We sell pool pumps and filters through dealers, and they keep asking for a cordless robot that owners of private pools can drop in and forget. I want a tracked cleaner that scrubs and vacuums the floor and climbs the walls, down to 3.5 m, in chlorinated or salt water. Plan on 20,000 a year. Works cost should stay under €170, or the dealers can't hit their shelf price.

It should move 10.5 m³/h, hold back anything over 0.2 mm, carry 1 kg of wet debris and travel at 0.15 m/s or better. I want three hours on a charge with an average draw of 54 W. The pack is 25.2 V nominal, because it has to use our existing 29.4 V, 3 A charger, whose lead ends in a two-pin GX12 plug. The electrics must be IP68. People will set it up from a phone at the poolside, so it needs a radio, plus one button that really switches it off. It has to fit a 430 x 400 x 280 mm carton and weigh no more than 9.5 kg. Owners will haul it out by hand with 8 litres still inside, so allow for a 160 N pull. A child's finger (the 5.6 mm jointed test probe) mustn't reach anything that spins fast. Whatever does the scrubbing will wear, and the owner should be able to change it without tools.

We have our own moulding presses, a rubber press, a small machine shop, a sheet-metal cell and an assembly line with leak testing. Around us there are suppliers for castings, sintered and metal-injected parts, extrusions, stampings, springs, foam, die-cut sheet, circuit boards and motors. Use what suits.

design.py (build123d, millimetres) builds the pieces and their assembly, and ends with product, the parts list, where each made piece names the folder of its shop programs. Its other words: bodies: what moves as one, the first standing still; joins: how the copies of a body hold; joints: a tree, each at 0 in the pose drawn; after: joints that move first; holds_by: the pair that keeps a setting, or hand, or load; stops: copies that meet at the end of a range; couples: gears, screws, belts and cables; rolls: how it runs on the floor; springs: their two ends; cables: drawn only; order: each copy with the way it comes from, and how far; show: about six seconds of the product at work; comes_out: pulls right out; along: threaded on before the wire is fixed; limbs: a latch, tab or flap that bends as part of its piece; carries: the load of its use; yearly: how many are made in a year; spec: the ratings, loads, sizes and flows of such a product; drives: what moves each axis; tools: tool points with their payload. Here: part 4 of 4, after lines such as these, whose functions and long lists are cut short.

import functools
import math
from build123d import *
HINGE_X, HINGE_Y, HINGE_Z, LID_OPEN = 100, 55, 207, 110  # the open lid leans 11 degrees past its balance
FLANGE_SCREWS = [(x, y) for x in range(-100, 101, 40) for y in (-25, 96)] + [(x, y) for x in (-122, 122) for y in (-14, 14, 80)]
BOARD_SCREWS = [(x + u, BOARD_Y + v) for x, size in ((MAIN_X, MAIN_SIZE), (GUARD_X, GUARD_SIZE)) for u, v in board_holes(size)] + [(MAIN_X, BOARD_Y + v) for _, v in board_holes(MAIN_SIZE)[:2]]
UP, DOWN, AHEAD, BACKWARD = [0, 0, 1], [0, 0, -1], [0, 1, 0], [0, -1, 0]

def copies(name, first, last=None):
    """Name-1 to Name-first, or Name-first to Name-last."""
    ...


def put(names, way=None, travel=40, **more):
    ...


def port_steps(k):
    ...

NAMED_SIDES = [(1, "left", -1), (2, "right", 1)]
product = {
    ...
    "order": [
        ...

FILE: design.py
        {"group": "cover", "steps": [
            put("Box cover-1"), *port_steps(3), put("Socket O-ring-1", DOWN, 120), put("Charge socket-1", DOWN, 120), put("Socket nut-1", UP),
            put(copies("Sensor socket ring", 2), UP), put(copies("Sensor socket", 2), UP), put(copies("Sensor socket nut", 2), DOWN),
            put("Valve ring-1", UP), put("Relief valve-1", UP), put("Valve nut-1", DOWN),
            put("Button board-1", UP), put("Button skin-1", UP), put("Button bezel-1", UP), put(copies("Bezel screw", 2), UP)]},
        {"group": "box", "steps": [
            put("Box tub-1"), put("Battery pad-1", UP, 120), put("@pack", UP, 120), put("Battery tray-1", UP, 80), put(copies("Tray screw", 4), UP, 80),
            put(["Main board-1", "Protection board-1"], UP, 70), put(copies("Board screw", len(BOARD_SCREWS)), UP, 70), *port_steps(1), *port_steps(2),
            put("Antenna-1", path=[[0, 6, 0], [0, 0, 30]]), put("Box gasket-1", UP), put("@cover", UP, 120), put(copies("Flange screw", len(FLANGE_SCREWS)), UP),
            put("Propeller-1", UP), put("Hub washer-3", UP), put("Hub lock washer-3", UP), put("Hub screw-3", UP), put("Pump duct-1", UP, 110), put(copies("Duct screw", 2), UP, 110)]},
        *({"group": f"roller {k}", "steps": [put(f"Roller-{k}"), put(f"Roller pin-{k}", [1, 0, 0], 20)]} for k in (1, 2, 3)),
        *({"group": f"{side} flap", "steps": [put(f"Drain flap-{k}"), put(f"Flap spring-{k}", BACKWARD, 15), put(f"Outer flap pin-{k}", [s, 0, 0], 30), put(f"Inner flap pin-{k}", [-s, 0, 0], 40)]} for k, side, s in NAMED_SIDES),
        *({"group": f"{side} brush", "steps": [put(f"Brush core-{k}"), put(f"Brush sleeve-{k}", [-s, 0, 0], 130), put(f"Brush cap-{k}", [-s, 0, 0], 20)]} for k, side, s in NAMED_SIDES),
        {"group": "brushes", "steps": [put("Brush support-1"), put("Brush pin-1", [1, 0, 0]), *(put(f"@{side} brush", [s, 0, 0], 30) for _, side, s in NAMED_SIDES)]},
        *({"group": f"{side} hinge", "steps": [put(f"Hinge block-{k}"), put(f"Hinge arm-{k}", BACKWARD, 30), put(f"Hinge pin-{k}", [s, 0, 0], 20)]} for k, side, s in NAMED_SIDES),
        {"group": "lid", "steps": [put("Lid-1"), put("Lid trim-1", UP), put(copies("Trim screw", 6), DOWN, 110)]},
        {"group": "top", "steps": [
            put("Top shell-1"), put(["Left trim end-1", "Right trim end-1"], UP), put(copies("Trim screw", 7, 10), DOWN, 130),
            put("Handle grip-1", DOWN, 100), put(copies("Handle screw", 3), DOWN, 100), put("Hand scoop-1", DOWN, 100), put(copies("Scoop screw", 4), DOWN, 100), put("Nose float-1", DOWN, 100),
            put("@lid", UP, 120), put(["@left hinge", "@right hinge"], DOWN, 100), put([*copies("Block screw", 4), *copies("Arm screw", 4)], DOWN, 100),
            put("Latch-1", path=[[0, 0.3, -0.15], [0, 14, -1.5], [0, 0, -90]]), put(copies("Latch screw", 2), DOWN, 80)]},
        {"group": "basket floor", "steps": [put("Basket floor-1"), put("Check flap-1", UP, 15)]},
        {"group": "basket", "steps": [
            put([*copies("Long mesh", 2), *copies("Short mesh", 2), "Top mesh-1"]), put("Basket-1", UP, 140), put("@basket floor", DOWN), *(put(f"Floor pin-{k}", [s, 0, 0], 45) for k, _, s in NAMED_SIDES)]},
        put("Hull-1"),
        *(put(f"@roller {k}", DOWN) for k in (1, 2, 3)),
        *(put(f"@{side} flap", BACKWARD) for _, side, _ in NAMED_SIDES),
        put("Suction lip-1", DOWN, 20), put(copies("Infrared sensor", 2), AHEAD), put(copies("Sensor nut", 2), path=[[0, -20, 0], [0, 0, 40]]),
        put("@box", UP, 130), put(copies("Box screw", 4), DOWN), put(copies("Sensor plug", 2), UP),
        *(put(f"Pinion bush-{k}", [s, 0, 0]) for k, _, s in NAMED_SIDES),
        put("@brushes", DOWN, 110), put(copies("Support screw", 2), UP),
        *(put(names, [s, 0, 0], 60) for k, _, s in NAMED_SIDES for names in (
            [f"Pinion-{k}", f"Pinion-{k + 2}"], *([f"Hub {name}-{k}", f"Brush {name}-{k}"] for name in ("washer", "lock washer", "screw")),
            *([f"{name}-{k}", f"{name}-{k + 2}"] for name in ("Wheel bush", "Wheel", "Wheel disc", "Wheel screw")),
            [f"Track-{k}"], [f"Wheel cover-{k}", f"Wheel cover-{k + 2}"], [f"Side plate-{k}"])),
        put(copies("Side float", 2), UP, 80), put("@basket", UP, 130), put("@top", UP, 160), put(copies("Shell screw", 4), DOWN, 140),
        put("Outlet grille-1", UP), put("Cap O-ring-1", UP), put("Charge cap-1", UP),
    ],
    "show": [
        {"move": {"roll": 450, "propeller": 2160, "check flap": 60}, "seconds": 2.5, "steady": True},
        {"move": {"check flap": 0, "left flap": 60, "right flap": 60}, "seconds": 0.6},
        {"move": {"left flap": 0, "right flap": 0, "latch": 6}, "seconds": 0.5},
        {"move": {"lid": LID_OPEN}, "seconds": 1.2},
        {"move": {"basket": 200}, "seconds": 1.2},
    ],
    "spec": {
        "size": [385, 355, 250], "grams": 8300, "volts": 25.2, "watts": 54, "ip": 68, "run_hours": 3,
        # The handle lifts the robot with 8 litres still in it. 3.5 m of water press on the box from outside, not from within
        "loads": [{"on": "Handle grip-1", "newtons": 160, "way": AHEAD}, {"in": "Box tub-1", "bar": 0.35}],
    },
}
